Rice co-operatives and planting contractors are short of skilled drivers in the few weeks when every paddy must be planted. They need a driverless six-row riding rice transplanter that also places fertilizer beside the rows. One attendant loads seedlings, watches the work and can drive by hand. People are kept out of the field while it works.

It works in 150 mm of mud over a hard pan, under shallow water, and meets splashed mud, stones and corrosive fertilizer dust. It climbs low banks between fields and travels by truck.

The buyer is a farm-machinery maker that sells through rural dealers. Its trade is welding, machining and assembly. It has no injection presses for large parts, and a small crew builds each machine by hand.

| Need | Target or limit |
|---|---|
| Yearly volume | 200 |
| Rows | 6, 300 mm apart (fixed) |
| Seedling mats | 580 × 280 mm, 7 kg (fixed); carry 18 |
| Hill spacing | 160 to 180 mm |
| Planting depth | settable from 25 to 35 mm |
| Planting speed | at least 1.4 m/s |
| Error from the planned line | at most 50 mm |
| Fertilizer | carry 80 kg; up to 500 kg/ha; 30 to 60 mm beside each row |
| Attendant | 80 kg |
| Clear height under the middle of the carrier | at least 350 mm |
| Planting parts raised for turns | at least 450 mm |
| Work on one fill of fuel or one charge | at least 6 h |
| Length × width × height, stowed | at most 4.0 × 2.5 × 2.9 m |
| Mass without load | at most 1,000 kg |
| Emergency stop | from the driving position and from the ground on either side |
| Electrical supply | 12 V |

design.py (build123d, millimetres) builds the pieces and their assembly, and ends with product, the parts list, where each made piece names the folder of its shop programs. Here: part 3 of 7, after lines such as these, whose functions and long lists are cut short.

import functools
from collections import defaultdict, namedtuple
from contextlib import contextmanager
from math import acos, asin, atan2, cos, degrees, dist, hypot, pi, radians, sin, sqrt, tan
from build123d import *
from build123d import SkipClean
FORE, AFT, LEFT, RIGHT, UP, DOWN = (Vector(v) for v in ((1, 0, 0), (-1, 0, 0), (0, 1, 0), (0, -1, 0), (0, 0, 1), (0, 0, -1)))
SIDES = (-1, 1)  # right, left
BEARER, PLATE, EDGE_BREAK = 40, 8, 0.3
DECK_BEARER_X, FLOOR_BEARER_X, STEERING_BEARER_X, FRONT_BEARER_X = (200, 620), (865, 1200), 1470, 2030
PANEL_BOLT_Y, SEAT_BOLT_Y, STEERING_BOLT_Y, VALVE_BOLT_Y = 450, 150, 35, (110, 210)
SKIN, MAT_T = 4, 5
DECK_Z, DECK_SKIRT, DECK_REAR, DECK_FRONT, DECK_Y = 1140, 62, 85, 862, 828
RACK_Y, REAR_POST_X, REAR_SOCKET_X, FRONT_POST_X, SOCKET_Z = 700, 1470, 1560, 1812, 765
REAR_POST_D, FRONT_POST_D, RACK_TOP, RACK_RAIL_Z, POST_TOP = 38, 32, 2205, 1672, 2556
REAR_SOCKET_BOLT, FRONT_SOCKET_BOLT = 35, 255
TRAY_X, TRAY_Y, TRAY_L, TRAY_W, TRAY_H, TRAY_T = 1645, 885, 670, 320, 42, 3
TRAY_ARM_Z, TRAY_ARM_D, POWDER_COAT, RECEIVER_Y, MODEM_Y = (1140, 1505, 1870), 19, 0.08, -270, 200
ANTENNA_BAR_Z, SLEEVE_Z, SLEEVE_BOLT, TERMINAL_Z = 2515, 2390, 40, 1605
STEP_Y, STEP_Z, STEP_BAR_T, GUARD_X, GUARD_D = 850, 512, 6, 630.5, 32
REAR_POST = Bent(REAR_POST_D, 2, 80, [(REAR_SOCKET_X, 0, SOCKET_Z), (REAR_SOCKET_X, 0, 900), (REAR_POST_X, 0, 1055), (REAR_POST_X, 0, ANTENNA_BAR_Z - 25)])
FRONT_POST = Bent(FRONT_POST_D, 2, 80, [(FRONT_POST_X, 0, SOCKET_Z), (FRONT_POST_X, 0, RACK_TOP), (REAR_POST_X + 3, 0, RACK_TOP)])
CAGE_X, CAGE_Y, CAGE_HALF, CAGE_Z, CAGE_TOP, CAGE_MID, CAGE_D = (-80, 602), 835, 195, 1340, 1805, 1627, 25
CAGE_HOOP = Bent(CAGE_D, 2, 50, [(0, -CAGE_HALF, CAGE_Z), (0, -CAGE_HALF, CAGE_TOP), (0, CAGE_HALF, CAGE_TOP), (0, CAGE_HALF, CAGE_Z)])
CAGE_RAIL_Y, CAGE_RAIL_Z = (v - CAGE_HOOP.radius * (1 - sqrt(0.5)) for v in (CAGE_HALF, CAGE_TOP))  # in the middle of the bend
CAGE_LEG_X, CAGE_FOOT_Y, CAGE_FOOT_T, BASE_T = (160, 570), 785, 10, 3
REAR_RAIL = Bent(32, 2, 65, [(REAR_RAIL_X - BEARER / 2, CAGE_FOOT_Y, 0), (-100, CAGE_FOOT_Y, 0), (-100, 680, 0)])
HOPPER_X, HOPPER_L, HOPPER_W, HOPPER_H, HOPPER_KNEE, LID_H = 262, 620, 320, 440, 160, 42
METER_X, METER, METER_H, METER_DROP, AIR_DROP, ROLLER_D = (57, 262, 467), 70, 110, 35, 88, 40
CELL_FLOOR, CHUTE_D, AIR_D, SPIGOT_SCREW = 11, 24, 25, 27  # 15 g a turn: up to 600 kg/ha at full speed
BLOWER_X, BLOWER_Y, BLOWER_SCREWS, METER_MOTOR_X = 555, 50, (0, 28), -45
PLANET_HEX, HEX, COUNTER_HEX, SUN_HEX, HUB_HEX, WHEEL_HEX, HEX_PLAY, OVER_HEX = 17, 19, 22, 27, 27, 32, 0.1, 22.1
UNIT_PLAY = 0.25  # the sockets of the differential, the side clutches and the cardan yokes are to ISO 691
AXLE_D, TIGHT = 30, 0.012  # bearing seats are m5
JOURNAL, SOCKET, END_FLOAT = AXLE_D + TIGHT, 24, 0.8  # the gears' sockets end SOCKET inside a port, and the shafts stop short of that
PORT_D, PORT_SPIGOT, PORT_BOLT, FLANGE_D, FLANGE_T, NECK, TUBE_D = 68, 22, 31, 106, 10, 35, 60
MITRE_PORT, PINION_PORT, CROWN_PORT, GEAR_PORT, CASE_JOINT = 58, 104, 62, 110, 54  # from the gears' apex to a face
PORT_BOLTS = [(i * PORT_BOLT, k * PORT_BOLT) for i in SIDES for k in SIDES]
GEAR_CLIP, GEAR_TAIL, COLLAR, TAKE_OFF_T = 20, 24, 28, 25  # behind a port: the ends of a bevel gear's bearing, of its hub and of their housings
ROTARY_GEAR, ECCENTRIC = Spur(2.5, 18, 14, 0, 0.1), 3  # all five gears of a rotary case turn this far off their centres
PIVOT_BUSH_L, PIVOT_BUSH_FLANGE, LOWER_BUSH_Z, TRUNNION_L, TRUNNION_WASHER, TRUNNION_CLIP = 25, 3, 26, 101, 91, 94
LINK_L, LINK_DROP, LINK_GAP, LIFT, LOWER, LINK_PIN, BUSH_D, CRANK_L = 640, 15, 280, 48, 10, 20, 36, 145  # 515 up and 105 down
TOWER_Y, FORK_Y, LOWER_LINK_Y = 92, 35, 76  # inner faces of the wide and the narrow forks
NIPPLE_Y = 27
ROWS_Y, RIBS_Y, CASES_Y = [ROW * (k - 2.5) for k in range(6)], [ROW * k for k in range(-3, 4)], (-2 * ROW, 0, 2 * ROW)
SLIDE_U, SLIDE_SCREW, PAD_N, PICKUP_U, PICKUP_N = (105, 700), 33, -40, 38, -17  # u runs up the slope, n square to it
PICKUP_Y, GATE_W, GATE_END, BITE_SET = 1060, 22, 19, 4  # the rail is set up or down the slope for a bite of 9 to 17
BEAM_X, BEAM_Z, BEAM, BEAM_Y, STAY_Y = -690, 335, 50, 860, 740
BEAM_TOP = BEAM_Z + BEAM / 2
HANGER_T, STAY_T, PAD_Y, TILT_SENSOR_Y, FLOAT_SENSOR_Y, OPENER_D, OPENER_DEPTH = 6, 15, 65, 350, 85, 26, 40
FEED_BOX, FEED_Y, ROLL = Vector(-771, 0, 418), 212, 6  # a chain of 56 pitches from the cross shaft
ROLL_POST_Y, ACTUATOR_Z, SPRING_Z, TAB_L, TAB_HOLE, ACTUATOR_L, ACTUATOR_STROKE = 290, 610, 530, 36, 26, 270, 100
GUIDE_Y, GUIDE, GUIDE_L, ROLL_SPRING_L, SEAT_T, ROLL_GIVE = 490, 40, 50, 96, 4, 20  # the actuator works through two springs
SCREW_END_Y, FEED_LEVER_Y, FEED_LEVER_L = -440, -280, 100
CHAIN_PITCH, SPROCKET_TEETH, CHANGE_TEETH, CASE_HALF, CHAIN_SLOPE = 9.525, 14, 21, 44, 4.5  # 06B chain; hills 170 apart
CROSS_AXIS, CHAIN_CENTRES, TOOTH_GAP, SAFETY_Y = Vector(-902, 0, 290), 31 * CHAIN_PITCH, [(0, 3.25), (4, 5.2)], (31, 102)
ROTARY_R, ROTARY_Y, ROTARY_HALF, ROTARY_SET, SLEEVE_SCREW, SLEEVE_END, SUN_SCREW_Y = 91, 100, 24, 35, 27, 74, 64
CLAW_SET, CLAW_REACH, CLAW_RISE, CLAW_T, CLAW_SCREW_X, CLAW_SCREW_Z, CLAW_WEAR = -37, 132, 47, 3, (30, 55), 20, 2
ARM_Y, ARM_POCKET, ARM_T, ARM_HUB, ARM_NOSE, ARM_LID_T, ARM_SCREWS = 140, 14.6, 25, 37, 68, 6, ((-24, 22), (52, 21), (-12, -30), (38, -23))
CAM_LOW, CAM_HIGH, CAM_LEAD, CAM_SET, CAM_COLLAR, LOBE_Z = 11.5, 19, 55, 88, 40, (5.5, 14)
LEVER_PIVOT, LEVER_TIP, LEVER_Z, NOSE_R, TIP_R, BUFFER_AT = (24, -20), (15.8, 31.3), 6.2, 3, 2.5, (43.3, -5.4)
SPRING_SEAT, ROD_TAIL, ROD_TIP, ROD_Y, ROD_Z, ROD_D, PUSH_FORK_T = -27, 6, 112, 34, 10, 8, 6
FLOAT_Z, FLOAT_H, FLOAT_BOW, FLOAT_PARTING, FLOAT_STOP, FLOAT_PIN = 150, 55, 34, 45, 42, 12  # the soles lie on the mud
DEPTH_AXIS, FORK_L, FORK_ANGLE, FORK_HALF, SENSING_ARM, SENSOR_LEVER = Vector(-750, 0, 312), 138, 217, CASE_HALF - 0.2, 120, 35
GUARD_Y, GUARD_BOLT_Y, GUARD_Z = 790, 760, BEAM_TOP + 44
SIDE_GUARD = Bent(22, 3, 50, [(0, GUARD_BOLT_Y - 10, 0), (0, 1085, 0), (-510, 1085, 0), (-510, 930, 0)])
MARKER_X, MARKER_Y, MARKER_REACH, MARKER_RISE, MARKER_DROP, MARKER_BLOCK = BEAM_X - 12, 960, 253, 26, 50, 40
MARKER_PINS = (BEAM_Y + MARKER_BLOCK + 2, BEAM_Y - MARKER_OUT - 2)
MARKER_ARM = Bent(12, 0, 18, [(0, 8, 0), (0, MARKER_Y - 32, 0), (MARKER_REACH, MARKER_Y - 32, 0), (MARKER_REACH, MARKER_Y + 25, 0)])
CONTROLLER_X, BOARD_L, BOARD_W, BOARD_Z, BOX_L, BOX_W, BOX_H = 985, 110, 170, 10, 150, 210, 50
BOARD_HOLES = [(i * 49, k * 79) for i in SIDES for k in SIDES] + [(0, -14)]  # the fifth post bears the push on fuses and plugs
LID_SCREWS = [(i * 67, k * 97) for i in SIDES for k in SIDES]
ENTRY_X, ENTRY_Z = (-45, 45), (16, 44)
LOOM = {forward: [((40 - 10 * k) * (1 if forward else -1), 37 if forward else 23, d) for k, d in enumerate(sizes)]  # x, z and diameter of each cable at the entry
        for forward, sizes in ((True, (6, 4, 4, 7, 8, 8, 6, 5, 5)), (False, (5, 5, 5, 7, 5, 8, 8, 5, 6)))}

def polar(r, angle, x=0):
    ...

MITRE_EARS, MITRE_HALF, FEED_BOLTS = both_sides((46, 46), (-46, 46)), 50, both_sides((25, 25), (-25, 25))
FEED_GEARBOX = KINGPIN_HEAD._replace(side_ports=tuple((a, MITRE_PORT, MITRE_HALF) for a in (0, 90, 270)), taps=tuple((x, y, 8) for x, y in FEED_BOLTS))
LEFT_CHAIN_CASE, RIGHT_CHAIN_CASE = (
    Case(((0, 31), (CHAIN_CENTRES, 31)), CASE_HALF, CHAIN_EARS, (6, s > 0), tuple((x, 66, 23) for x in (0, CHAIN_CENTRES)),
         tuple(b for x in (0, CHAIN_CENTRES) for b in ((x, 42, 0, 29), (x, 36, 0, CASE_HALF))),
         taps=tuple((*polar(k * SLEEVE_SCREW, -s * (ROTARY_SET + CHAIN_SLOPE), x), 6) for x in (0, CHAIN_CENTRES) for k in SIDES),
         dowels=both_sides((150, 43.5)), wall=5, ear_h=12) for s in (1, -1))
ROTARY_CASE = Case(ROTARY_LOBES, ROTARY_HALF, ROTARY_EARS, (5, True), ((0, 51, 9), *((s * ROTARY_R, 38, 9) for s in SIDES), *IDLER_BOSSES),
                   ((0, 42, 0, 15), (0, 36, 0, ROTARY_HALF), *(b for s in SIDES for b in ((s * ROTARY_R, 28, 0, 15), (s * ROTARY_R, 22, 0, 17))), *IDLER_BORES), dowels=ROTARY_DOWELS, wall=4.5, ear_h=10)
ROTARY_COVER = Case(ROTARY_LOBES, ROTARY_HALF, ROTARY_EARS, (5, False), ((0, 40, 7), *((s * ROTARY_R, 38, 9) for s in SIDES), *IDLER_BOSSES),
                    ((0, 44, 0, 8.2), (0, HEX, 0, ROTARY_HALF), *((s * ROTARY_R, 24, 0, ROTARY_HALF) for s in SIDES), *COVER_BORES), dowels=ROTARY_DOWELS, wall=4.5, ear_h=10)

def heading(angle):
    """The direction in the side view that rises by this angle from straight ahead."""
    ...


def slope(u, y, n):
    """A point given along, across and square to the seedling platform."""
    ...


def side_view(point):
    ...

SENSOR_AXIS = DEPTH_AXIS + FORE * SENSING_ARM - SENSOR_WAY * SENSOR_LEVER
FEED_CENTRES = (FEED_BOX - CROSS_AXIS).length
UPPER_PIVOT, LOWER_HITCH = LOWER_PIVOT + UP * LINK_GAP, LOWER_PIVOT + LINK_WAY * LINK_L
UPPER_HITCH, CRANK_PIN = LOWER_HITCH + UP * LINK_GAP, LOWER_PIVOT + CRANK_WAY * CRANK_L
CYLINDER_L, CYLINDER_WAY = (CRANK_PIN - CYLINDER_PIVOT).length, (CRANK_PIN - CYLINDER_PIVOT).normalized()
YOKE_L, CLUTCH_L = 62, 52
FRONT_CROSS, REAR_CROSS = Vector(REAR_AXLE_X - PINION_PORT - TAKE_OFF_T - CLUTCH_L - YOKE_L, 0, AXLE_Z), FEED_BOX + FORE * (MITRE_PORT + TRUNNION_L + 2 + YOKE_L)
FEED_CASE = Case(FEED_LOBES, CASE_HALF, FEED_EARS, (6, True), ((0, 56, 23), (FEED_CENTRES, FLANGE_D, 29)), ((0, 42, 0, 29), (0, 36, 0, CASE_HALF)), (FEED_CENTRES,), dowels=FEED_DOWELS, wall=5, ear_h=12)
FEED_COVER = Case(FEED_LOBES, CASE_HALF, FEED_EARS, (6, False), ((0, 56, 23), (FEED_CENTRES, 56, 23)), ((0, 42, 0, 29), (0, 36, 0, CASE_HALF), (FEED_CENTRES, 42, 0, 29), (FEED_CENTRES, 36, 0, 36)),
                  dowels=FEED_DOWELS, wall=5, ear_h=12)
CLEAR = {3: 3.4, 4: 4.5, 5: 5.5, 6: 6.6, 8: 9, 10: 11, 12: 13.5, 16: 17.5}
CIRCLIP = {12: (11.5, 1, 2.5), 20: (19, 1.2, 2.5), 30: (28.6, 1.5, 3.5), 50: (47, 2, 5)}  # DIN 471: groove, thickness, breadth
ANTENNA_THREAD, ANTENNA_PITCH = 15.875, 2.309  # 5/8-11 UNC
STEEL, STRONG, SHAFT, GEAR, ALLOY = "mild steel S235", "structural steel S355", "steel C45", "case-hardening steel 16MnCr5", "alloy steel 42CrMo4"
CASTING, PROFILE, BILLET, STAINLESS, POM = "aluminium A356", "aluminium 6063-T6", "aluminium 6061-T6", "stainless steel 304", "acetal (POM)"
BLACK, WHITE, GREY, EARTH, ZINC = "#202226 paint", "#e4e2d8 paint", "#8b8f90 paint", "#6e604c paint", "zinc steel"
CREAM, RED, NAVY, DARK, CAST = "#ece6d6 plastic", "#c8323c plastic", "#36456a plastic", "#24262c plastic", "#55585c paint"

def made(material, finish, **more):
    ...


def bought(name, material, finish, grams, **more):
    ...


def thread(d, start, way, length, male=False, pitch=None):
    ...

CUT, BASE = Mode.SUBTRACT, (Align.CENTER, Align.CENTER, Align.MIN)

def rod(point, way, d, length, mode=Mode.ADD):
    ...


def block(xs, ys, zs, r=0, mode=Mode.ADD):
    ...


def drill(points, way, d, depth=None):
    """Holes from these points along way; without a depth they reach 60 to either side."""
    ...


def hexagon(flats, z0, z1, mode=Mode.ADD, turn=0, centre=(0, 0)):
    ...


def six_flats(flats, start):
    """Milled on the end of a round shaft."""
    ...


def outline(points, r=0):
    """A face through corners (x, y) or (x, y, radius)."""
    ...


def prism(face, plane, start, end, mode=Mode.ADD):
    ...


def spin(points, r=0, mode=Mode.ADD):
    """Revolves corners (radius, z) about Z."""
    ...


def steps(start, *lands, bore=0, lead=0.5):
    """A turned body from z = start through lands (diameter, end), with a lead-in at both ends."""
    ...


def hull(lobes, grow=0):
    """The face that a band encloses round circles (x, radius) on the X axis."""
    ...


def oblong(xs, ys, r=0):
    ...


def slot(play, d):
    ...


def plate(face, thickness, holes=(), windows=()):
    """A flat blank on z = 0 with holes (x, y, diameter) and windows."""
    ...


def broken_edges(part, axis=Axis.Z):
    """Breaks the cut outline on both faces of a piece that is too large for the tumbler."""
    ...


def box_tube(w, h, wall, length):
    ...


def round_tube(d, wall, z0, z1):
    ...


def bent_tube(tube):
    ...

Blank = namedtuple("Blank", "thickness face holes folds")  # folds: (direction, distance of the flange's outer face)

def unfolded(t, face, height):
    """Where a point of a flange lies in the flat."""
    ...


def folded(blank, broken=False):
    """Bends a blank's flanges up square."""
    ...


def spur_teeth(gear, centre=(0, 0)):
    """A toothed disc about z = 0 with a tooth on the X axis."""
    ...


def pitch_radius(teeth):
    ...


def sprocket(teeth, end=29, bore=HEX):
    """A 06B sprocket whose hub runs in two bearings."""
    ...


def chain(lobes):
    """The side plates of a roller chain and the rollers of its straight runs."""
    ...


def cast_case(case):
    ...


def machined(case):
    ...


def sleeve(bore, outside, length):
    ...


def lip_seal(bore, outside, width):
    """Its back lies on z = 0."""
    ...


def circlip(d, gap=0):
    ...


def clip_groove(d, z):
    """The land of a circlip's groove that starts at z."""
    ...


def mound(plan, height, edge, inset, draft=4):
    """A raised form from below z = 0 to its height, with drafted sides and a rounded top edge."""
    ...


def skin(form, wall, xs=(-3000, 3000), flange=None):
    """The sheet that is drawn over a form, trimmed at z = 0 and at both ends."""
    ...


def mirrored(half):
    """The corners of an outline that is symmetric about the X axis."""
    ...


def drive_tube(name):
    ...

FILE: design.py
@made(STEEL, WHITE)
def make_rear_rail_post():
    with BuildPart() as piece:
        box_tube(BEARER, BEARER, 3, 110)
    return piece.part


@made(STEEL, WHITE)
def make_rear_rail():
    with BuildPart() as piece:
        bent_tube(REAR_RAIL)
    return piece.part


@made(STEEL, WHITE)
def make_rear_post():
    with BuildPart() as piece:
        bent_tube(REAR_POST)
        drill([(REAR_POST_X, 0, z) for z in TRAY_ARM_Z], LEFT, TRAY_ARM_D)
        drill([(REAR_POST_X, 0, RACK_TOP)], FORE, FRONT_POST_D, 30)
        drill([(REAR_POST_X, 0, RACK_RAIL_Z)], FORE, 25, 30)
        drill([(REAR_SOCKET_X, 0, SOCKET_Z + REAR_SOCKET_BOLT), (REAR_POST_X, 0, TERMINAL_Z), (REAR_POST_X, 0, SLEEVE_Z + SLEEVE_BOLT)], FORE, CLEAR[8])
    return piece.part


@made(STEEL, WHITE)
def make_front_post():
    with BuildPart() as piece:
        bent_tube(FRONT_POST)
        drill([(FRONT_POST_X, 0, z) for z in TRAY_ARM_Z], LEFT, TRAY_ARM_D)
        drill([(FRONT_POST_X, 0, RACK_RAIL_Z)], AFT, 25, 30)
        drill([(FRONT_POST_X, 0, SOCKET_Z + FRONT_SOCKET_BOLT)], FORE, CLEAR[8])
    return piece.part


@made(STEEL, WHITE)
def make_rack_rail():
    with BuildPart() as piece:
        round_tube(25, 2, 9, FRONT_POST_X - REAR_POST_X - 5)
    return piece.part


@made(STEEL, WHITE)
def make_tray_arm():
    with BuildPart() as piece:
        round_tube(TRAY_ARM_D, 2, -22, 320)
        drill([(0, 0, TRAY_Y - RACK_Y)], LEFT, CLEAR[6])
    return piece.part


def tray_form(inset):
    return mound(oblong((-TRAY_L / 2, TRAY_L / 2), (-TRAY_W / 2, TRAY_W / 2), 30), TRAY_H, 12, inset, 14)


def tray_windows():
    return [oblong((x - 12, x + 12), (s * 72 - 48, s * 72 + 48), 10) for x in range(-270, 271, 60) for s in SIDES]


@made("ASA", RED)
def make_tray():
    with BuildPart() as piece:
        skin(tray_form, TRAY_T)
        extrude([w.face() for w in tray_windows()], 60, dir=UP, mode=CUT)
        drill([(x - TRAY_X, 0) for x in (REAR_POST_X, FRONT_POST_X)], UP, CLEAR[6], 60)
    return piece.part


@made(STEEL, WHITE)
def make_antenna_sleeve():
    with BuildPart() as piece:
        round_tube(45, 3, SLEEVE_Z, POST_TOP)
        drill([(0, 0, ANTENNA_BAR_Z)], LEFT, FRONT_POST_D, 30)
        drill([(0, 0, SLEEVE_Z + SLEEVE_BOLT)], FORE, CLEAR[8])
    return piece.part


@made(STEEL, WHITE)
def make_antenna_cap():
    with BuildPart() as piece:
        plate(hull([(0, 28)]), 4, [(0, 0, 16.5)])
    return piece.part


@made(STEEL, WHITE)
def make_antenna_bar():
    with BuildPart() as piece:
        round_tube(FRONT_POST_D, 2, 14 - RACK_Y, RACK_Y - 14)
        drill([(0, 0, y + s * 60) for y in (RECEIVER_Y, MODEM_Y) for s in SIDES], LEFT, CLEAR[6])
    return piece.part


@bought("hexagon bolt 5/8-11 UNC x 3/4", "steel", ZINC, 60, threads=[thread(ANTENNA_THREAD, (0, 0, 0), DOWN, 19, True, ANTENNA_PITCH)])
def make_antenna_bolt():
    with BuildPart() as piece:
        hexagon(23.8, 0, 10)
        rod((0, 0, 0), DOWN, ANTENNA_THREAD, 19)
    return piece.part


@bought("multi-band GNSS survey antenna 160 mm, 5/8-11 UNC, TNC", "ASA", "white plastic", 450, threads=[thread(ANTENNA_THREAD, (0, 0, 0), UP, 20, pitch=ANTENNA_PITCH)])
def make_antenna():
    with BuildPart() as piece:
        spin([(0, 0), (24, 0), (28, 24), (80, 36, 4), (80, 50, 6), (48, 70, 60), (0, 72)])
        drill([(0, 0, 0)], UP, ANTENNA_THREAD, 20)
    return piece.part


@bought("dual-antenna RTK receiver with inertial unit, 12 V 5 W", "aluminium", "#c4ccd8 paint", 1100, threads=[thread(6, (0, s * 60, 0), UP, 12) for s in SIDES])
def make_receiver():
    with BuildPart() as piece:
        block((-65, 65), (-90, 90), (0, 52), 12)
        drill([(0, s * 60, 0) for s in SIDES], UP, 6, 12)
    return piece.part


@bought("4G and remote-control modem with status lamp, 12 V 3 W", "ASA", "#c4ccd8 plastic", 450, threads=[thread(6, (0, s * 60, 0), UP, 12) for s in SIDES])
def make_radio_modem():
    with BuildPart() as piece:
        block((-45, 45), (-80, 80), (0, 36), 10)
        spin([(0, 30), (18, 30), (18, 52, 12), (0, 52)])
        drill([(0, s * 60, 0) for s in SIDES], UP, 6, 12)
    return piece.part


@bought("10 inch guidance terminal 12 V 15 W with post mount", "ABS", "#1e2434 plastic", 1900, threads=[thread(8, (-REAR_POST_D / 2, 0, 0), AFT, 20)])
def make_terminal():
    with BuildPart() as piece:
        block((-275, -40), (25, 62), (-82, 88), 12)
        block((-260, -55), (60, 62), (-68, 74), mode=CUT)  # screen
        block((-190, -12), (-18, 30), (-24, 24), 8)  # arm
        rod((-165, -6, 0), LEFT, 96, 34)
        drill([(0, 0, 0)], UP, REAR_POST_D)
        drill([(0, 0, 0)], AFT, 8, REAR_POST_D / 2 + 20)
    return piece.part


@bought("flanged enclosure 210 x 150 x 55, IP66, with cable entry: base", "PC", "grey plastic", 330, threads=[*(thread(3, (x, y, BOARD_Z), DOWN, 8) for x, y in BOARD_HOLES), *(thread(4, (x, y, BOX_H), DOWN, 14) for x, y in LID_SCREWS)])
def make_controller_box():
    with BuildPart() as piece:
        prism(oblong((-BOX_L / 2, BOX_L / 2), (-BOX_W / 2, BOX_W / 2), 8), Plane.XY, 0, BOX_H)
        block((10, 50), (-BOX_W / 2 - 24, BOX_W / 2 + 24), (0, 3))
        prism(oblong((3 - BOX_L / 2, BOX_L / 2 - 3), (3 - BOX_W / 2, BOX_W / 2 - 3), 30), Plane.XY, 3, BOX_H, CUT)
        for x, y in BOARD_HOLES:
            rod((x, y, 0), UP, 7, BOARD_Z)
        drill([(x, y, BOARD_Z) for x, y in BOARD_HOLES], DOWN, 3, 8)
        drill([(x, y, BOX_H) for x, y in LID_SCREWS], DOWN, 4, 14)
        drill([(30, s * (BOX_W / 2 + 12)) for s in SIDES], UP, CLEAR[8], 3)
        block(ENTRY_X, (BOX_W / 2 - 6, BOX_W / 2), ENTRY_Z, mode=CUT)
    return piece.part


@bought("snap-in membrane cable entry plate 90 x 28 for 18 cables, IP66", "rubber", "black rubber", 35)
def make_cable_seal():
    with BuildPart() as piece:
        for lip, y0, y1 in ((0.8, -6, -3.2), (0, -3.2, 0), (4, 0, 6)):
            block((ENTRY_X[0] - lip, ENTRY_X[1] + lip), (BOX_W / 2 + y0, BOX_W / 2 + y1), (ENTRY_Z[0] - lip, ENTRY_Z[1] + lip))
        for x, z, d in LOOM[True] + LOOM[False]:
            drill([(x, BOX_W / 2, z)], LEFT, d)
    return piece.part


@bought("flanged enclosure 210 x 150 x 55, IP66, with cable entry: lid", "PC", "grey plastic", 150)
def make_controller_lid():
    with BuildPart() as piece:
        plate(oblong((-BOX_L / 2, BOX_L / 2), (-BOX_W / 2, BOX_W / 2), 8), 4, [(x, y, CLEAR[4]) for x, y in LID_SCREWS])
    return piece.part


@made("FR4", "green")
def make_controller_board():
    with BuildPart() as piece:
        plate(oblong((-BOARD_L / 2, BOARD_L / 2), (-BOARD_W / 2, BOARD_W / 2)), 1.6, [(x, y, 3.2) for x, y in BOARD_HOLES])
    return piece.part


# ================================================================ fertilizer kit
@made(STEEL, WHITE)
def make_cage_foot():
    with BuildPart() as piece:
        plate(oblong((135, 645), (-25, 25), 6), CAGE_FOOT_T, [(x, 0, CLEAR[8]) for x in DECK_BEARER_X])
    return piece.part


@made(STEEL, WHITE)
def make_cage_leg():
    with BuildPart() as piece:
        box_tube(BEARER, BEARER, 3, CAGE_Z - BASE_T - DECK_Z - CAGE_FOOT_T)
    return piece.part


METER_SCREWS = [(x, s * 27) for x in METER_X for s in SIDES]


def hopper_base_blank():
    """An upturned channel, pierced for either side of the machine."""
    half = CAGE_HALF + 24
    edge = unfolded(BASE_T, half, 26)
    screws = METER_SCREWS + [(METER_MOTOR_X, s * 22) for s in SIDES] + [(BLOWER_X + d, s * BLOWER_Y) for d in BLOWER_SCREWS for s in SIDES]
    return Blank(BASE_T, oblong((CAGE_X[0] - 16, CAGE_X[1] + 12), (-edge, edge), 4), [*((x, 0, 32) for x in METER_X), *((x, y, CLEAR[6]) for x, y in screws)], [(LEFT, half), (RIGHT, half)])


@made(STEEL, WHITE)
def make_hopper_base():
    with BuildPart() as piece:
        folded(hopper_base_blank(), broken=True)
    return piece.part


@made(STEEL, WHITE)
def make_cage_hoop():
    with BuildPart() as piece:
        bent_tube(CAGE_HOOP)
        drill([(0, s * CAGE_RAIL_Y, CAGE_RAIL_Z) for s in SIDES], FORE, 19, 20)
        drill([(0, s * CAGE_HALF, CAGE_MID) for s in SIDES], FORE, 12, 20)
        drill([(0, s * (STEP_Y - CAGE_Y), CAGE_TOP) for s in SIDES], FORE, CLEAR[8])
    return piece.part


@made(STEEL, WHITE)
def make_cage_rail():
    with BuildPart() as piece:
        round_tube(19, 2, CAGE_X[0] + 4, CAGE_X[1] - 4)
    return piece.part


@made(STEEL, WHITE)
def make_cage_rod():
    with BuildPart() as piece:
        round_tube(12, 1.5, CAGE_X[0] + 7, CAGE_X[1] - 7)
    return piece.part


def hopper_form(inset):
    """A box over a trough, with a step where they meet."""
    with BuildPart() as form:
        for z, shorter, narrower in ((inset, 70 - 0.3 * inset, 190 - inset), (HOPPER_KNEE, 24, 24), (HOPPER_KNEE + 20, 0, 0), (HOPPER_H - inset, 0, 0)):
            with BuildSketch(Plane.XY.offset(z)):
                RectangleRounded(HOPPER_L - shorter - 2.1 * inset, HOPPER_W - narrower - 2.1 * inset, 32 - inset)
        loft(ruled=True)
        fillet(form.edges().group_by(Axis.Z)[0] + form.edges().group_by(Axis.Z)[-1], 12 - inset)
    return form.part


def hopper_mouth():
    return oblong((30 - HOPPER_L / 2, HOPPER_L / 2 - 30), (30 - HOPPER_W / 2, HOPPER_W / 2 - 30), 20)


@made("HDPE", NAVY)
def make_hopper():
    with BuildPart() as piece:
        add(hopper_form(0))
        add(hopper_form(SKIN), mode=CUT)
        prism(hopper_mouth(), Plane.XY, HOPPER_H - 10, HOPPER_H, CUT)
        drill([(x - HOPPER_X, 0) for x in METER_X], UP, 32, 10)
        drill([(x - HOPPER_X, y) for x, y in METER_SCREWS], UP, CLEAR[6], 10)
    return piece.part


def lid_form(inset):
    return mound(oblong((-HOPPER_L / 2 - 6, HOPPER_L / 2 + 6), (-HOPPER_W / 2 - 6, HOPPER_W / 2 + 6), 38), LID_H, 14, inset)


@made("ASA", "#41598c plastic")
def make_hopper_lid():
    with BuildPart() as piece:
        skin(lid_form, 3)
    return piece.part


@made(POM, DARK, threads=[*(thread(6, (0, s * 27, 0), DOWN, 16) for s in SIDES), thread(6, (0, METER / 2, 24 - AIR_DROP), RIGHT, 18), thread(5, (0, -SPIGOT_SCREW, -METER_H), UP, 9.5)])
def make_meter_housing():
    with BuildPart() as piece:
        block((-METER / 2, METER / 2), (-METER / 2, METER / 2), (-METER_H, 0))
        drill([(0, 0, -METER_DROP)], FORE, ROLLER_D)
        drill([(0, 0, 0)], DOWN, CHUTE_D, AIR_DROP)
        drill([(0, 0, -AIR_DROP)], LEFT, AIR_D)
        drill([(0, s * 27, 0) for s in SIDES], DOWN, 6, 16)
        drill([(0, METER / 2, 24 - AIR_DROP)], RIGHT, 6, 18)
        drill([(0, -SPIGOT_SCREW, -METER_H)], UP, 5, 14)
    return piece.part


def roller_cell():
    return oblong((-15, 15), (-9, 9), 5)


@made(POM, "white plastic")
def make_fluted_roller():
    with BuildPart() as piece:
        steps(-METER / 2, (ROLLER_D - 0.4, METER / 2), (28, METER / 2 + 16), bore=12)
        for a in range(0, 360, 90):
            prism(roller_cell(), Plane((0, 0, 0), x_dir=UP, z_dir=polar(1, a)), CELL_FLOOR, ROLLER_D, CUT)
        drill([(0, 0, METER / 2 + 8)], LEFT, 5)
    return piece.part


@made(STAINLESS, "stainless steel")
def make_meter_shaft():
    with BuildPart() as piece:
        rod((0, 0, METER_MOTOR_X + 20), UP, 12, METER_X[-1] + 55 - METER_MOTOR_X - 20)
        drill([(0, 0, x + METER / 2 + 8) for x in (METER_MOTOR_X, *METER_X)], LEFT, 5)
    return piece.part


METER_MOTOR = "worm gear motor 12 V 30 W, 120 rpm, 2.4 N m, hollow shaft 12, with encoder and CAN driver"


@bought(METER_MOTOR, "aluminium", "aluminium", 1100, threads=[thread(6, (0, s * 22, 0), DOWN, 12) for s in SIDES])
def make_meter_motor():
    with BuildPart() as piece:
        block((-30, 30), (-36, 36), (-80, 0), 6)
        rod((0, -75, -92), LEFT, 58, 150)
        drill([(-15, 0, -METER_DROP)], FORE, 24.06, 50)
        drill([(-15.2, 0, -METER_DROP)], FORE, 36.4, 20.4)
        drill([(0, s * 22, 0) for s in SIDES], DOWN, 6, 12)
    return piece.part


@bought(METER_MOTOR, "steel", "steel", 180)
def make_meter_motor_output():
    with BuildPart() as piece:
        steps(-15, (36, 5), (24, 51))
        drill([(0, 0, 20)], UP, 12.02, 40)
        drill([(0, 0, METER / 2 + 8)], LEFT, 5)
    return piece.part


@made(PROFILE, "aluminium")
def make_air_pipe():
    with BuildPart() as piece:
        box_tube(30, 70, 2, METER_X[-1] - METER_X[0] + METER)
        drill([(0, -8, x - HOPPER_X) for x in METER_X], FORE, AIR_D, 20)
        drill([(0, 16, x - HOPPER_X) for x in METER_X], FORE, CLEAR[6])
    return piece.part


@bought("ribbed tube plug 70 x 30", "LDPE", DARK, 14)
def make_air_pipe_plug():
    with BuildPart() as piece:
        prism(oblong((-15, 15), (-35, 35), 4), Plane.XY, 0, 4)
        prism(oblong((-13, 13), (-33, 33), 2), Plane.XY, -12, 0)
    return piece.part


@bought("radial blower 12 V 40 W", "PA6", "#d8d6cc plastic", 800, threads=[thread(6, (d, 0, 0), DOWN, 12) for d in BLOWER_SCREWS])
def make_blower():
    with BuildPart() as piece:
        rod((0, -30, -62), LEFT, 100, 60)
        fillet(piece.edges().filter_by(GeomType.CIRCLE), 10)
        block((-36, 36), (-14, 14), (-30, 0))
        mouth = METER_X[-1] + METER / 2 - BLOWER_X
        block((mouth, 0), (-17, 17), (-117, -43))
        block((mouth, -20), (-13, 13), (-113, -47), mode=CUT)
        drill([(d, 0, 0) for d in BLOWER_SCREWS], DOWN, 6, 12)
    return piece.part


@made(STAINLESS, "stainless steel")
def make_hose_spigot():
    with BuildPart() as piece:
        steps(-15, (25.05, 0), (26, 30), bore=22)
    return piece.part


# ================================================================ lift
@made(STRONG, GREY)
def make_lower_link():
    with BuildPart() as piece:
        box_tube(60, 30, 3, LINK_L + 60)
        drill([(0, 0, s * LINK_L / 2) for s in SIDES], LEFT, BUSH_D + 0.2)
    return piece.part


@made(STRONG, GREY)
def make_top_link():
    with BuildPart() as piece:
        box_tube(60, 40, 3, LINK_L + 60)
        drill([(0, 0, s * LINK_L / 2) for s in SIDES], LEFT, BUSH_D + 0.2)
    return piece.part


NIPPLE_SEAT = (0, BUSH_D / 2, NIPPLE_Y)
NIPPLE_THREAD = [thread(6, NIPPLE_SEAT, RIGHT, 8)]


def link_bush(length, greased=True):
    steps(-length / 2, (BUSH_D, length / 2), bore=LINK_PIN)
    if greased:
        drill([NIPPLE_SEAT], RIGHT, 6, 10)


def link_pin(d, grip):
    groove = -grip - CIRCLIP[d][1] - 0.2
    steps(-grip - 6, (d - 0.1, groove), clip_groove(d, groove), (d - 0.1, 0), (d + 4, 5), lead=1)


@bought("circlip DIN 471, 20 x 1.2", "spring steel", "blackened steel", 1.3)
def make_large_circlip():
    with BuildPart() as piece:
        circlip(LINK_PIN)
    return piece.part


@bought("circlip DIN 471, 12 x 1", "spring steel", "blackened steel", 0.6)
def make_small_circlip():
    with BuildPart() as piece:
        circlip(FLOAT_PIN)
    return piece.part

@made(STRONG, GREY, threads=NIPPLE_THREAD)
def make_pivot_tube():
    with BuildPart() as piece:
        link_bush(2 * TOWER_Y - 0.6)
    return piece.part


@made(STRONG, GREY, threads=NIPPLE_THREAD)
def make_top_bush():
    with BuildPart() as piece:
        link_bush(2 * FORK_Y - 0.6)
    return piece.part


@made(STRONG, GREY)
def make_lower_bush():
    with BuildPart() as piece:
        link_bush(2 * (TOWER_Y + PLATE - LOWER_LINK_Y), greased=False)
    return piece.part


@made(STRONG, BLACK, threads=NIPPLE_THREAD)
def make_hitch_tube():
    with BuildPart() as piece:
        link_bush(2 * (2 * LOWER_LINK_Y - TOWER_Y - PLATE) - 0.6)
    return piece.part


@made(STRONG, GREY)
def make_lift_crank():
    with BuildPart() as piece:
        plate(hull([(0, 42), (CRANK_L, 26)]), PLATE, [(0, 0, BUSH_D + 0.2), (CRANK_L, 0, LINK_PIN)])
    return piece.part


@made(SHAFT, ZINC)
def make_long_pin():
    with BuildPart() as piece:
        link_pin(LINK_PIN, 2 * (TOWER_Y + PLATE))
    return piece.part


@made(SHAFT, ZINC)
def make_short_pin():
    with BuildPart() as piece:
        link_pin(LINK_PIN, 2 * (FORK_Y + PLATE))
    return piece.part


CYLINDER = "hydraulic cylinder 50/30 x 150, cross-tube ends for 20 mm pins, 180 bar"


def cylinder_eye(z, way):
    rod((0, 0.3 - FORK_Y, z), LEFT, 40, 2 * FORK_Y - 0.6)
    rod((0, 0, z), way, 30, 32)
    drill([(0, 0, z)], LEFT, LINK_PIN)


@bought(CYLINDER, "steel", BLACK, 3700)
def make_cylinder_barrel():
    with BuildPart() as piece:
        steps(29, (60, 314), lead=2)
        cylinder_eye(0, UP)
        for z in (55, 241):
            rod((0, 0, z), FORE, 25, 40)  # G3/8 ports
        drill([(0, 0, 51)], UP, 50, 190)
        drill([(0, 0, 240)], UP, 30.1, 80)
    return piece.part


@bought(CYLINDER, "steel", "chrome", 2600)
def make_cylinder_rod():
    with BuildPart() as piece:
        steps(CYLINDER_L - 304, (49.9, CYLINDER_L - 264), (30, CYLINDER_L - 25))
        cylinder_eye(CYLINDER_L, DOWN)
    return piece.part


@bought("open-centre proportional 4/3 solenoid valve 12 V 2 A with lock valve and 180 bar relief, G3/8", "steel", "grey steel", 3200, threads=[thread(8, (0, y, 0), UP, 18) for y in VALVE_BOLT_Y])
def make_lift_valve():
    with BuildPart() as piece:
        block((-32, 32), (95, 225), (0, 60), 4)
        rod((0, 60, 82), LEFT, 42, 200)
        block((-24, 24), (125, 195), (55, 108), 4)
        drill([(0, y, 0) for y in VALVE_BOLT_Y], UP, 8, 18)
    return piece.part


@made(STEEL, BLACK)
def make_hitch_plate():
    with BuildPart() as piece:
        x, z = side_view(UPPER_HITCH)
        corners = [(-682, 388, 6), (-622, 388, 6), (-612, 500, 60), (x + 36, LOWER_HITCH.Z - 26, 30), (x + 28, z + 28, 24), (x - 24, z + 28, 24), (-600, 700, 100), (-704, 630, 10), (-704, 505, 10), (-682, 470, 20)]
        plate(outline(corners), PLATE, [(*side_view(LOWER_HITCH), BUSH_D + 0.2), (x, z, LINK_PIN)])
    return piece.part


HOUSING_Z = (COLLAR + PIVOT_BUSH_FLANGE, TRUNNION_WASHER - PIVOT_BUSH_FLANGE)
HOUSING_NIPPLE = (FORK_Y, 0, sum(HOUSING_Z) / 2)


@made(STEEL, BLACK, threads=[thread(6, HOUSING_NIPPLE, AFT, 7)])
def make_roll_housing():
    with BuildPart() as piece:
        block((-FORK_Y, FORK_Y), (-FORK_Y, FORK_Y), HOUSING_Z)
        drill([(0, 0, 0)], UP, 56, TRUNNION_L)
        drill([HOUSING_NIPPLE], AFT, 6, 9)
    return piece.part


@made(STEEL, BLACK)
def make_roll_tab():
    with BuildPart() as piece:
        plate(outline(mirrored([(0, 15), (18, 8.4), (TAB_L, 8.4, 3)])), 6, [(TAB_HOLE, 0, 6.2)])
    return piece.part


ACTUATOR = "electric linear actuator 12 V 8 A, 2000 N, 22 mm/s, stroke 100, slotted eyes, with CAN driver"
SPRING_HOOK = TAB_HOLE + 1.15
SPRING_L = ROLL_POST_Y - 15 - FORK_Y - PLATE - 2 * SPRING_HOOK


def slotted_eye(z, way):
    block((-9, 9), (-9, 9), sorted((z - 9 * way, z + 22 * way)))
    block((-3.2, 3.2), (-9, 9), sorted((z - 9 * way, z + 15 * way)), mode=CUT)
    drill([(0, 0, z)], FORE, 6.1)


@bought(ACTUATOR, "aluminium", "aluminium", 1150)
def make_roll_actuator():
    with BuildPart() as piece:
        block((-20, 20), (-20, 62), (20, 50), 6)
        rod((0, 0, 45), UP, 33, 145)
        rod((0, 42, 45), UP, 48, 100)
        slotted_eye(0, 1)
        drill([(0, 0, 50)], UP, 20.08, 150)
        drill([(0, 0, 57)], UP, 26.1, ACTUATOR_STROKE + 16)
    return piece.part


@bought(ACTUATOR, "stainless steel", "chrome", 340)
def make_roll_actuator_rod():
    with BuildPart() as piece:
        steps(110, (26, 120), (20, ACTUATOR_L - 20))
        slotted_eye(ACTUATOR_L, -1)
    return piece.part


@made("spring steel", ZINC)
def make_balance_spring():
    with BuildPart() as piece:
        round_tube(24, 3, 0, SPRING_L)
    return piece.part


ACTUATOR_FOOT = Vector(BEAM_X, FORK_Y + PLATE + TAB_HOLE, ACTUATOR_Z)
ROD_EYE, SEAT_PIN, TONGUE = ACTUATOR_FOOT.Y + ACTUATOR_L - GUIDE_Y, GUIDE_L / 2 + ROLL_SPRING_L + SEAT_T + 2.5, 11


@made(STAINLESS, "stainless steel")
def make_spring_rod():
    with BuildPart() as piece:
        steps(ROD_EYE - TONGUE, (14.95, SEAT_PIN + 8))
        for s in SIDES:
            block(sorted((3 * s, 9 * s)), (-9, 9), (ROD_EYE - TONGUE, ROD_EYE + TONGUE), mode=CUT)
        drill([(0, 0, ROD_EYE)], FORE, 6.2)
        drill([(0, 0, s * SEAT_PIN) for s in SIDES], LEFT, 5)
    return piece.part


@made("spring steel", ZINC)
def make_roll_spring():
    with BuildPart() as piece:
        round_tube(32, 5, 0, ROLL_SPRING_L)
    return piece.part


@made(STEEL, ZINC)
def make_spring_seat():
    with BuildPart() as piece:
        steps(-6, (21, 0), (34, SEAT_T), bore=15.1)
    return piece.part


@made(STEEL, GREY)
def make_spring_guide():
    with BuildPart() as piece:
        Box(GUIDE, GUIDE, GUIDE_L)
        drill([(0, 0, 0)], UP, 17)
    return piece.part


@bought("wrapped bronze bush 15 x 17 x 25, ISO 3547", "bronze", "bronze", 11)
def make_wrapped_bush():
    with BuildPart() as piece:
        sleeve(15, 17, 25)
    return piece.part


CLUTCH = "electromagnetic tooth clutch 12 V 30 W, 100 N m, fixed-phase, with torque limiter"
CARDAN = "telescopic cardan shaft 150 N m, wide-angle yokes, 19 mm hexagon hubs"


def yoke():
    """A fork with its cross at the origin, its ears on the Y axis and its stem along Z."""
    prism(hull([(0, 9), (36, 9)]), Plane((0, 0, 0), x_dir=UP, z_dir=LEFT), -26, 26)
    block((-10, 10), (-19, 19), (-10, 34), mode=CUT)
    drill([(0, 0, 0)], LEFT, 10.06)


@bought(CLUTCH, "steel", BLACK, 1500)
def make_planting_clutch():
    with BuildPart() as piece:
        steps(0, (FLANGE_D, FLANGE_T), (PORT_D, CLUTCH_L - 2), bore=26.06)
        drill([(0, 0, 11.8)], UP, 56.4, 30.4)
        drill(PORT_BOLTS, UP, CLEAR[8], FLANGE_T)
    return piece.part


@bought(CLUTCH, "steel", "steel", 420)
def make_clutch_input():
    with BuildPart() as piece:
        steps(0, (26, 12), (56, 26.9))
        hexagon(HEX, -35, 1)
    return piece.part


@bought(CLUTCH, "steel", "steel", 400)
def make_clutch_output():
    with BuildPart() as piece:
        steps(27.1, (56, 42), (26, CLUTCH_L))
        hexagon(HEX, CLUTCH_L - 1, CLUTCH_L + 18)
        drill([(0, 0, CLUTCH_L + 8)], LEFT, 5)
    return piece.part


@bought(CARDAN, "steel", BLACK, 260)
def make_cardan_yoke():
    with BuildPart() as piece:
        yoke()
        rod((0, 0, 40), UP, 30, YOKE_L - 40)
        hexagon(HEX + UNIT_PLAY, 43, YOKE_L, CUT)
        drill([(0, 0, YOKE_L - 8)], LEFT, 5)
    return piece.part


@bought(CARDAN, "steel", "steel", 80)
def make_cardan_cross():
    with BuildPart() as piece:
        Box(16, 16, 16)
        for way in (FORE, LEFT):
            rod(way * -26, way, 10, 52)
            rod(way * -18.9, way, 13, 37.8)
    return piece.part


@bought(CARDAN, "steel", BLACK, 1100)
def make_cardan_tube():
    with BuildPart() as piece:
        yoke()
        rod((0, 0, 40), UP, 30, 260)
        hexagon(HEX + HEX_PLAY, 70, 300, CUT)
    return piece.part


@bought(CARDAN, "steel", "steel", 820)
def make_cardan_bar():
    with BuildPart() as piece:
        yoke()
        hexagon(HEX, 40, 265)
    return piece.part


# ================================================================ planter frame
@made(STEEL, GREY)
def make_planter_beam():
    with BuildPart() as piece:
        box_tube(BEAM, BEAM, 3, 2 * BEAM_Y)
        drill([(0, 0, y + s * 23) for y in (TILT_SENSOR_Y, FLOAT_SENSOR_Y) for s in SIDES], LEFT, CLEAR[6])
        drill([(-BEAM / 2, 5.5, s * MARKER_PINS[1]) for s in SIDES], FORE, 9, 3)  # the markers' stop pins are driven in here
    return piece.part


@made(STEEL, GREY)
def make_case_hanger():
    with BuildPart() as piece:
        rear = BEAM_X - BEAM / 2
        horn = [side_view(slope(u, 0, n)) for u, n in ((PICKUP_U - 16, PICKUP_N), (PICKUP_U + 16, PICKUP_N), (PICKUP_U + 22, PAD_N), (SLIDE_U[0] + 16, PAD_N))]
        corners = [(rear, BEAM_TOP), (rear, 290, 6), (-850, 290, 20), (-880, 252, 20), (-936, 252, 20), (-945, 320, 30), *horn, (-850, BEAM_TOP, 20)]
        screws = [(*side_view(CROSS_AXIS + heading(ROTARY_SET) * s * SLEEVE_SCREW), CLEAR[6]) for s in SIDES]
        plate(outline(corners), HANGER_T, [(*side_view(CROSS_AXIS), 36), (*side_view(DEPTH_AXIS), OVER_HEX), *screws])
    return piece.part


@made(STEEL, GREY)
def make_platform_stay():
    with BuildPart() as piece:
        head = [side_view(slope(SLIDE_U[1] + u, 0, PAD_N + n)) for u, n in ((17, -30), (17, 0), (-17, 0))]
        plate(outline([(BEAM_X - 19, BEAM_TOP), (BEAM_X + 19, BEAM_TOP), *head]), STAY_T)
        broken_edges(piece)
    return piece.part


@made(STEEL, GREY)
def make_rail_pad():
    with BuildPart() as piece:
        plate(oblong((-17, 17), (-28, 16), 4), PLATE, windows=[slot(BITE_SET, CLEAR[8])])
    return piece.part


@made(STEEL, GREY)
def make_gearbox_plate():
    with BuildPart() as piece:
        plate(oblong((-55, 56), (-56, 56), 6), PLATE, [(x, y, CLEAR[8]) for x, y in FEED_BOLTS], [oblong((-22, 22), (-70, -40), 4)])
    return piece.part


@made(STEEL, GREY)
def make_screw_bracket():
    with BuildPart() as piece:
        x, z = side_view(FEED_BOX)
        corners = [(BEAM_X + 18, BEAM_TOP), (x + 2, z + 34, 22), (x - 34, z + 2, 22), (BEAM_X - BEAM / 2, BEAM_Z - 18), (BEAM_X - BEAM / 2, BEAM_TOP)]
        plate(outline(corners), PLATE, [(x, z, 24)])
    return piece.part


@bought("flanged sintered bronze bush 20 x 24 x 12", "bronze", "bronze", 18)
def make_screw_bush():
    with BuildPart() as piece:
        steps(0, (30, 2), (24, 12), bore=20)
    return piece.part


ROLL_POST_H, GUIDE_POST_H = SPRING_Z + 20 - BEAM_TOP, ACTUATOR_Z - GUIDE / 2 - BEAM_TOP


@made(STEEL, GREY)
def make_roll_post():
    with BuildPart() as piece:
        box_tube(30, 30, 2, ROLL_POST_H)
    return piece.part


@made(STRONG, GREY)
def make_guide_post():
    with BuildPart() as piece:
        box_tube(GUIDE, GUIDE, 3, GUIDE_POST_H)
    return piece.part


@made(STEEL, GREY)
def make_splash_guard():
    with BuildPart() as piece:
        plate(outline([(SCREW_END_Y + 5, 0), (-75, 0), (-75, 135, 15), (SCREW_END_Y + 5, 135, 15)]), 2)  # between the rear wheel and the reversing screw
    return piece.part


@made(STEEL, GREY)
def make_guard_post():
    with BuildPart() as piece:
        box_tube(30, 30, 2, 40)
    return piece.part


@made(STRONG, WHITE)
def make_side_guard():
    with BuildPart() as piece:
        bent_tube(SIDE_GUARD)
        drill([(0, GUARD_BOLT_Y, 0)], UP, CLEAR[8])
    return piece.part


@made(STEEL, GREY)
def make_guard_socket():
    with BuildPart() as piece:
        round_tube(28, 2.5, GUARD_BOLT_Y - GUARD_Y - 10, 25)
        drill([(0, 0, GUARD_BOLT_Y - GUARD_Y)], LEFT, CLEAR[8])
    return piece.part


@made(STEEL, GREY)
def make_furrow_opener():
    with BuildPart() as piece:
        foot = FLOAT_Z - OPENER_DEPTH - BEAM_Z
        round_tube(OPENER_D, 2, foot - 5, 140)  # its hose pushes on
        split(bisect_by=Plane((0, 0, foot + OPENER_D / 2), z_dir=heading(45)))
    return piece.part


@made(STEEL, GREY, threads=[thread(8, (-BEAM / 2, 0, 0), FORE, 7)])
def make_marker_block():
    with BuildPart() as piece:
        Box(BEAM, BEAM, MARKER_BLOCK)
        drill([(MARKER_X - BEAM_X, 0, 0)], UP, MARKER_ARM.d + 0.2)
        drill([(-BEAM / 2, 0, 0)], FORE, 8, 13)
    return piece.part


@made(STRONG, ZINC)
def make_marker_arm():
    with BuildPart() as piece:
        bent_tube(MARKER_ARM)
        drill([(MARKER_REACH, MARKER_Y + s * 7.8, 0) for s in SIDES], UP, 5)
        drill([(0, y, 0) for y in MARKER_PINS], FORE, 4)
    return piece.part


@made("PP", "#c9a04e plastic")
def make_marker_wheel():
    with BuildPart() as piece:
        with BuildSketch():
            Circle(88)
            with PolarLocations(92, 8):
                RectangleRounded(36, 22, 5)
            with PolarLocations(48, 4):
                Circle(26, mode=CUT)
            Circle(6.2, mode=CUT)
        extrude(amount=10)
    return piece.part


ANGLE_SENSOR = "CAN Hall angle sensor 12 V with foot and 35 mm lever, IP69K"
SENSOR_FACE = FORK_HALF - 3.6 - FLOAT_SENSOR_Y  # the lever's outer face


@bought(ANGLE_SENSOR, "PA6", DARK, 130)
def make_float_sensor():
    with BuildPart() as piece:
        x, z = BEAM_X - SENSOR_AXIS.X, BEAM_TOP - SENSOR_AXIS.Z
        block((x - 12, 12), (-30, 30), (z, z + 4))
        rod((0, SENSOR_FACE + 3.2, 0), LEFT, 36, 55)
        drill([(0, SENSOR_FACE, 0)], LEFT, 10.06, 28)
        drill([(0, SENSOR_FACE + 21.8, 0)], LEFT, 16.4, 6.4)
        drill([(x, s * 23, z) for s in SIDES], UP, CLEAR[6], 4)
    return piece.part


@bought(ANGLE_SENSOR, "stainless steel", "stainless steel", 38)
def make_sensor_lever():
    with BuildPart() as piece:
        plate(hull([(0, 9), (SENSOR_LEVER, 11)]), 3, [(SENSOR_LEVER, 0, FLOAT_PIN)])
        steps(2, (10, 22), (16, 28))
    return piece.part


@bought("CAN tilt sensor 12 V, IP67", "PA6", DARK, 120)
def make_tilt_sensor():
    with BuildPart() as piece:
        block((-20, 20), (-30, 30), (0, 4))
        block((-18, 18), (-16, 16), (2, 24), 3)
        drill([(0, s * 23) for s in SIDES], UP, CLEAR[6], 4)
    return piece.part


# ================================================================ planting drive
@cast_case(FEED_GEARBOX)
def make_feed_gearbox():
    with BuildPart() as piece:
        machined(FEED_GEARBOX)
    return piece.part


@cast_case(FEED_CASE)
def make_feed_case():
    with BuildPart() as piece:
        machined(FEED_CASE)
    return piece.part


@cast_case(FEED_COVER)
def make_feed_cover():
    with BuildPart() as piece:
        machined(FEED_COVER)
    return piece.part


@made(STRONG, BLACK)
def make_feed_tube():
    with BuildPart() as piece:
        drive_tube("Feed")
    return piece.part


@made(SHAFT, ZINC)
def make_input_shaft():
    with BuildPart() as piece:
        end = (REAR_CROSS - FEED_BOX).length - YOKE_L + 8
        hexagon(HEX, 22, end + 10)
        drill([(0, 0, MITRE_PORT - 3), (0, 0, end)], LEFT, 5)
    return piece.part


@made(SHAFT, "steel")
def make_feed_shaft():
    with BuildPart() as piece:
        hexagon(HEX, -58, FEED_Y + 29)
        drill([(0, 0, MITRE_PORT - 3)], LEFT, 5)
    return piece.part


CROSS_PIN_Y = CASES_Y[-1] + CASE_HALF + HANGER_T + 3
CROSS_PINS = (-CROSS_PIN_Y, *(c + SAFETY_Y[1] + 3 for c in CASES_Y))


@made(SHAFT, ZINC)
def make_cross_shaft():
    with BuildPart() as piece:
        hexagon(HEX, CROSS_PINS[0] - 10, CROSS_PINS[-1] + 10)
        drill([(0, 0, y) for y in CROSS_PINS], LEFT, 5)
    return piece.part


@made(SHAFT, "steel")
def make_sprocket():
    with BuildPart() as piece:
        sprocket(SPROCKET_TEETH)
        hexagon(HEX + HEX_PLAY, -29, 29, CUT)
    return piece.part


@made(SHAFT, "steel")
def make_change_sprocket():
    with BuildPart() as piece:
        sprocket(CHANGE_TEETH)
        hexagon(HEX + HEX_PLAY, -29, 29, CUT)
    return piece.part


@made(SHAFT, "steel")
def make_clutch_sprocket():
    with BuildPart() as piece:
        sprocket(SPROCKET_TEETH, CASE_HALF - 1, OVER_HEX)  # free on the cross shaft
        six_flats(HUB_HEX, SAFETY_Y[0])
    return piece.part


SAFETY_CLUTCH = "sealed ball-detent safety clutch 30 N m, re-engages once a turn, 19 mm hexagon bore, 27 mm hexagon socket"


@bought(SAFETY_CLUTCH, "steel", ZINC, 430)
def make_safety_clutch():
    with BuildPart() as piece:
        steps(SAFETY_Y[0], (35, 59), (56, SAFETY_Y[1] - 2), bore=28.06)
        hexagon(HUB_HEX + HEX_PLAY, SAFETY_Y[0], CASE_HALF, CUT)
        drill([(0, 0, 69.9)], UP, 44.4, 10.2)
    return piece.part


@bought(SAFETY_CLUTCH, "steel", "steel", 170)
def make_safety_clutch_hub():
    with BuildPart() as piece:
        steps(59, (28, 70), (44, 80), (28, SAFETY_Y[1]))
        hexagon(HEX + HEX_PLAY, 59, SAFETY_Y[1], CUT)
    return piece.part


@bought("roller chain 06B-1, simplex, 56 pitches", "steel", "grey steel", 220)
def make_feed_chain():
    with BuildPart() as piece:
        chain([(0, pitch_radius(CHANGE_TEETH)), (FEED_CENTRES, pitch_radius(SPROCKET_TEETH))])
    return piece.part


@bought("roller chain 06B-1, simplex, 76 pitches", "steel", "grey steel", 297)
def make_planting_chain():
    with BuildPart() as piece:
        chain([(x, pitch_radius(SPROCKET_TEETH)) for x in (0, CHAIN_CENTRES)])
    return piece.part


@cast_case(LEFT_CHAIN_CASE)
def make_left_chain_case():
    with BuildPart() as piece:
        machined(LEFT_CHAIN_CASE)
    return piece.part


@cast_case(RIGHT_CHAIN_CASE)
def make_right_chain_case():
    with BuildPart() as piece:
        machined(RIGHT_CHAIN_CASE)
    return piece.part


ROTARY_END = ROTARY_Y + ROTARY_HALF


@made(SHAFT, "steel", threads=[thread(8, (0, 0, s * ROTARY_END), DOWN * s, 22) for s in SIDES])
def make_rotary_shaft():
    with BuildPart() as piece:
        hexagon(HEX, -ROTARY_END, ROTARY_END)
        for s in SIDES:
            drill([(0, 0, s * ROTARY_END)], DOWN * s, 8, 22)
    return piece.part


@bought("large washer 8.4 x 30 x 3", "steel", ZINC, 15)
def make_shaft_washer():
    with BuildPart() as piece:
        round_tube(30, 10.8, 0, 3)
    return piece.part


@made(SHAFT, ZINC, threads=[thread(8, (0, 21, SUN_SCREW_Y), RIGHT, 7.4)])
def make_sun_sleeve():
    with BuildPart() as piece:
        steps(CASE_HALF - 4, (35.95, CASE_HALF), (66, CASE_HALF + 6), (42, SLEEVE_END), bore=SUN_HEX)
        hexagon(SUN_HEX + HEX_PLAY, 0, SLEEVE_END, CUT)
        drill([(s * SLEEVE_SCREW, 0, CASE_HALF) for s in SIDES], UP, CLEAR[6], 6)
        drill([(0, 0, SUN_SCREW_Y)], LEFT, 8, 21)
    return piece.part


@cast_case(ROTARY_CASE)
def make_rotary_case():
    with BuildPart() as piece:
        machined(ROTARY_CASE)
    return piece.part


@cast_case(ROTARY_COVER)
def make_rotary_cover():
    with BuildPart() as piece:
        machined(ROTARY_COVER)
        hexagon(HEX + HEX_PLAY, 0, ROTARY_HALF, CUT)
    return piece.part


@made(GEAR, "steel")
def make_sun_gear():
    with BuildPart() as piece:
        spur_teeth(ROTARY_GEAR, (-ECCENTRIC, 0))
        steps(0, (32.5, 8), (JOURNAL, 48))
        six_flats(SUN_HEX, ROTARY_Y - SLEEVE_END)
        drill([(0, 0, 0)], UP, 22.5)
    return piece.part


IDLER_CLOCK = 180 / ROTARY_GEAR.teeth  # its bore lies toward a gap


@made(GEAR, "steel")
def make_idler_gear():
    with BuildPart() as piece:
        spur_teeth(ROTARY_GEAR)
        Cylinder(13, 16)
        drill([polar(ECCENTRIC, IDLER_CLOCK)], UP, 10.05)
    return piece.part


@made(GEAR, "steel")
def make_planet_gear():
    with BuildPart() as piece:
        spur_teeth(ROTARY_GEAR)
        hexagon(PLANET_HEX + HEX_PLAY, -8, 8, CUT, CLAW_SET - ROTARY_SET, (ECCENTRIC, 0))
    return piece.part


ARM_Z = ARM_Y - ROTARY_Y  # from the rotary case's joint to the arm's lid


@made(SHAFT, "steel")
def make_planet_shaft():
    with BuildPart() as piece:
        steps(-15, (15 + TIGHT, 0), (14.95, ARM_Z + ARM_HUB))
        hexagon(PLANET_HEX, -8, 8)
        drill([(0, 0, ARM_Z + ARM_HUB - 6)], LEFT, 5)
    return piece.part


def cam_lobe(hand):
    """A snail: a drop at 0 degrees, half a turn of rise, and a dwell while the claw picks."""
    def p(r, angle):
        return polar(r, hand * angle)
    with BuildSketch() as lobe:
        with BuildLine():
            ThreePointArc(p(CAM_LOW, 0), p(CAM_LOW, CAM_LEAD / 2), p(CAM_LOW, CAM_LEAD))
            middle = Vector(p((CAM_LOW - CAM_HIGH) / 2, CAM_LEAD)) + Vector(p((CAM_LOW + CAM_HIGH) / 2, CAM_LEAD + 90))
            ThreePointArc(p(CAM_LOW, CAM_LEAD), middle, p(CAM_HIGH, CAM_LEAD + 180))
            ThreePointArc(p(CAM_HIGH, CAM_LEAD + 180), p(CAM_HIGH, 290), p(CAM_HIGH, 0))
            Line(p(CAM_HIGH, 0), p(CAM_LOW, 0))
        make_face()
        fillet(lobe.vertices().sort_by_distance((CAM_LOW, 0, 0))[0], 2.6)
    return lobe.sketch


def push_cam(hand):
    """It is pressed into the rotary cover, holds the planet shaft's outer bush, and carries the lip of the arm's seal."""
    steps(8.2, (24.04, ROTARY_HALF), (CAM_COLLAR, ARM_Z + LOBE_Z[0]))
    prism(cam_lobe(hand), Plane.XY.offset(ARM_Z), *LOBE_Z)
    drill([(0, 0, 0)], UP, 17, 60)


@made(ALLOY, "steel")
def make_right_cam():
    with BuildPart() as piece:
        push_cam(1)
    return piece.part


@made(ALLOY, "steel")
def make_left_cam():
    with BuildPart() as piece:
        push_cam(-1)
    return piece.part


def handed(points, hand):
    return [(p[0], hand * p[1], *p[2:]) for p in points]


def arm_outline(hand):
    top = CLAW_RISE - CLAW_T
    return outline(handed([(-31, top, 4), (ARM_NOSE, top, 2), (ARM_NOSE, 22, 4), (58, 14, 9), (55, -8, 12), (36, -36, 10), (-14, -36, 8), (-31, -8, 25)], hand))


def arm_pocket(hand):
    """The grease-filled room of the cam and the lever, with a keyhole for the buffer."""
    roof = ROD_Y + ROD_D / 2 + 0.6
    corners = [(9, roof, 3.3), (42, roof, 3.3), (46, 3, 6), (29, -27.6, 6), (-4, -27.6, 10), (-22, -14, 16), (-22, 14, 16), (-8, 23, 10), (9, 23, 3)]
    return outline(handed(corners, hand)) + Pos(handed([BUFFER_AT], hand)[0]) * hull([(0, 4)])


def arm_taps(hand):
    return [(4, Vector(x, hand * y, 0), UP, 14) for x, y in ARM_SCREWS] + [(4, Vector(x, hand * (CLAW_RISE - CLAW_T), CLAW_SCREW_Z), RIGHT * hand, 14) for x in CLAW_SCREW_X]


ROD_BORES = ((14, 4), (12, 20), (ROD_D + 0.2, ARM_NOSE - SPRING_SEAT))  # for the seal, the bush and the spring: diameter, depth


def planting_arm(hand):
    prism(arm_outline(hand), Plane.XY, 0, ARM_T)
    rod((0, 0, ARM_T), UP, 28, ARM_HUB - ARM_T)
    prism(arm_pocket(hand), Plane.XY, 0, ARM_POCKET, CUT)
    drill([(0, 0, 0)], UP, 15)
    drill(handed([LEVER_PIVOT], hand), UP, 6)
    drill([(0, 0, ARM_HUB - 6)], LEFT, 5)
    for d, depth in ROD_BORES:
        drill([(ARM_NOSE, hand * ROD_Y, ROD_Z)], AFT, d, depth)
    for d, mouth, way, depth in arm_taps(hand):
        drill([mouth], way, d, depth)


@made(BILLET, "aluminium", threads=[thread(*tap) for tap in arm_taps(1)])
def make_right_arm():
    with BuildPart() as piece:
        planting_arm(1)
    return piece.part


@made(BILLET, "aluminium", threads=[thread(*tap) for tap in arm_taps(-1)])
def make_left_arm():
    with BuildPart() as piece:
        planting_arm(-1)
    return piece.part


@made("aluminium 5052-H32", "#c8323c paint")
def make_arm_lid():
    with BuildPart() as piece:
        plate(arm_outline(1), ARM_LID_T, [(0, 0, 47), (*LEVER_PIVOT, 6), *((x, y, CLEAR[4]) for x, y in ARM_SCREWS)])
    return piece.part


@bought("sealing ring G 40 x 47 x 4, nbr", "rubber", "black rubber", 3.3)
def make_arm_seal():
    with BuildPart() as piece:
        lip_seal(CAM_COLLAR, 47, 4)
    return piece.part


@bought("rod seal with wiper lip 8 x 14 x 4, nbr", "rubber", "black rubber", 0.6)
def make_rod_seal():
    with BuildPart() as piece:
        lip_seal(ROD_D, *ROD_BORES[0])
    return piece.part


@bought("sintered bronze bush 8 x 12 x 16", "bronze", "bronze", 7)
def make_rod_bush():
    with BuildPart() as piece:
        steps(0, (12, 16), bore=ROD_D)
    return piece.part


@bought("round rubber buffer 8 x 14, nbr 80 Shore A", "rubber", "black rubber", 0.9)
def make_lever_buffer():
    with BuildPart() as piece:
        steps(0, (8, 14))
    return piece.part


@bought("spacer sleeve 6.2 x 10 x 6", "brass", "brass", 2.4)
def make_lever_spacer():
    with BuildPart() as piece:
        sleeve(6.2, 10, 6)
    return piece.part


LEVER_NOSE = (0, -CAM_HIGH - NOSE_R)


@made(ALLOY, "blackened steel")
def make_push_lever():
    with BuildPart() as piece:
        nose, knee, tip = (Vector(p) - Vector(LEVER_PIVOT) for p in (LEVER_NOSE, (30, 2), LEVER_TIP))
        with BuildSketch():
            for start, end, r0, r1 in ((Vector(), nose, 5, NOSE_R - 0.6), (Vector(), knee, 5, 4.5), (knee, tip, 4.4, TIP_R)):
                with Locations(Location(start, degrees(atan2((end - start).Y, (end - start).X)))):
                    add(hull([(0, r0), ((end - start).length, r1)]))
            with Locations(nose):
                Circle(NOSE_R)
            Circle(7)
            Circle(3.05, mode=CUT)
        extrude(amount=8, dir=UP)
    return piece.part


NOTCH, NOTCH_FLOOR = (LEVER_TIP[0] - TIP_R, 36), 0.8  # the lever's tip bears on its rear end


@made("stainless steel 420", "stainless steel")
def make_push_rod():
    with BuildPart() as piece:
        steps(ROD_TAIL, (ROD_D - 0.03, ROD_TIP), lead=0.3)
        block((-ROD_D, NOTCH_FLOOR), (-ROD_D, ROD_D), NOTCH, mode=CUT)
    return piece.part
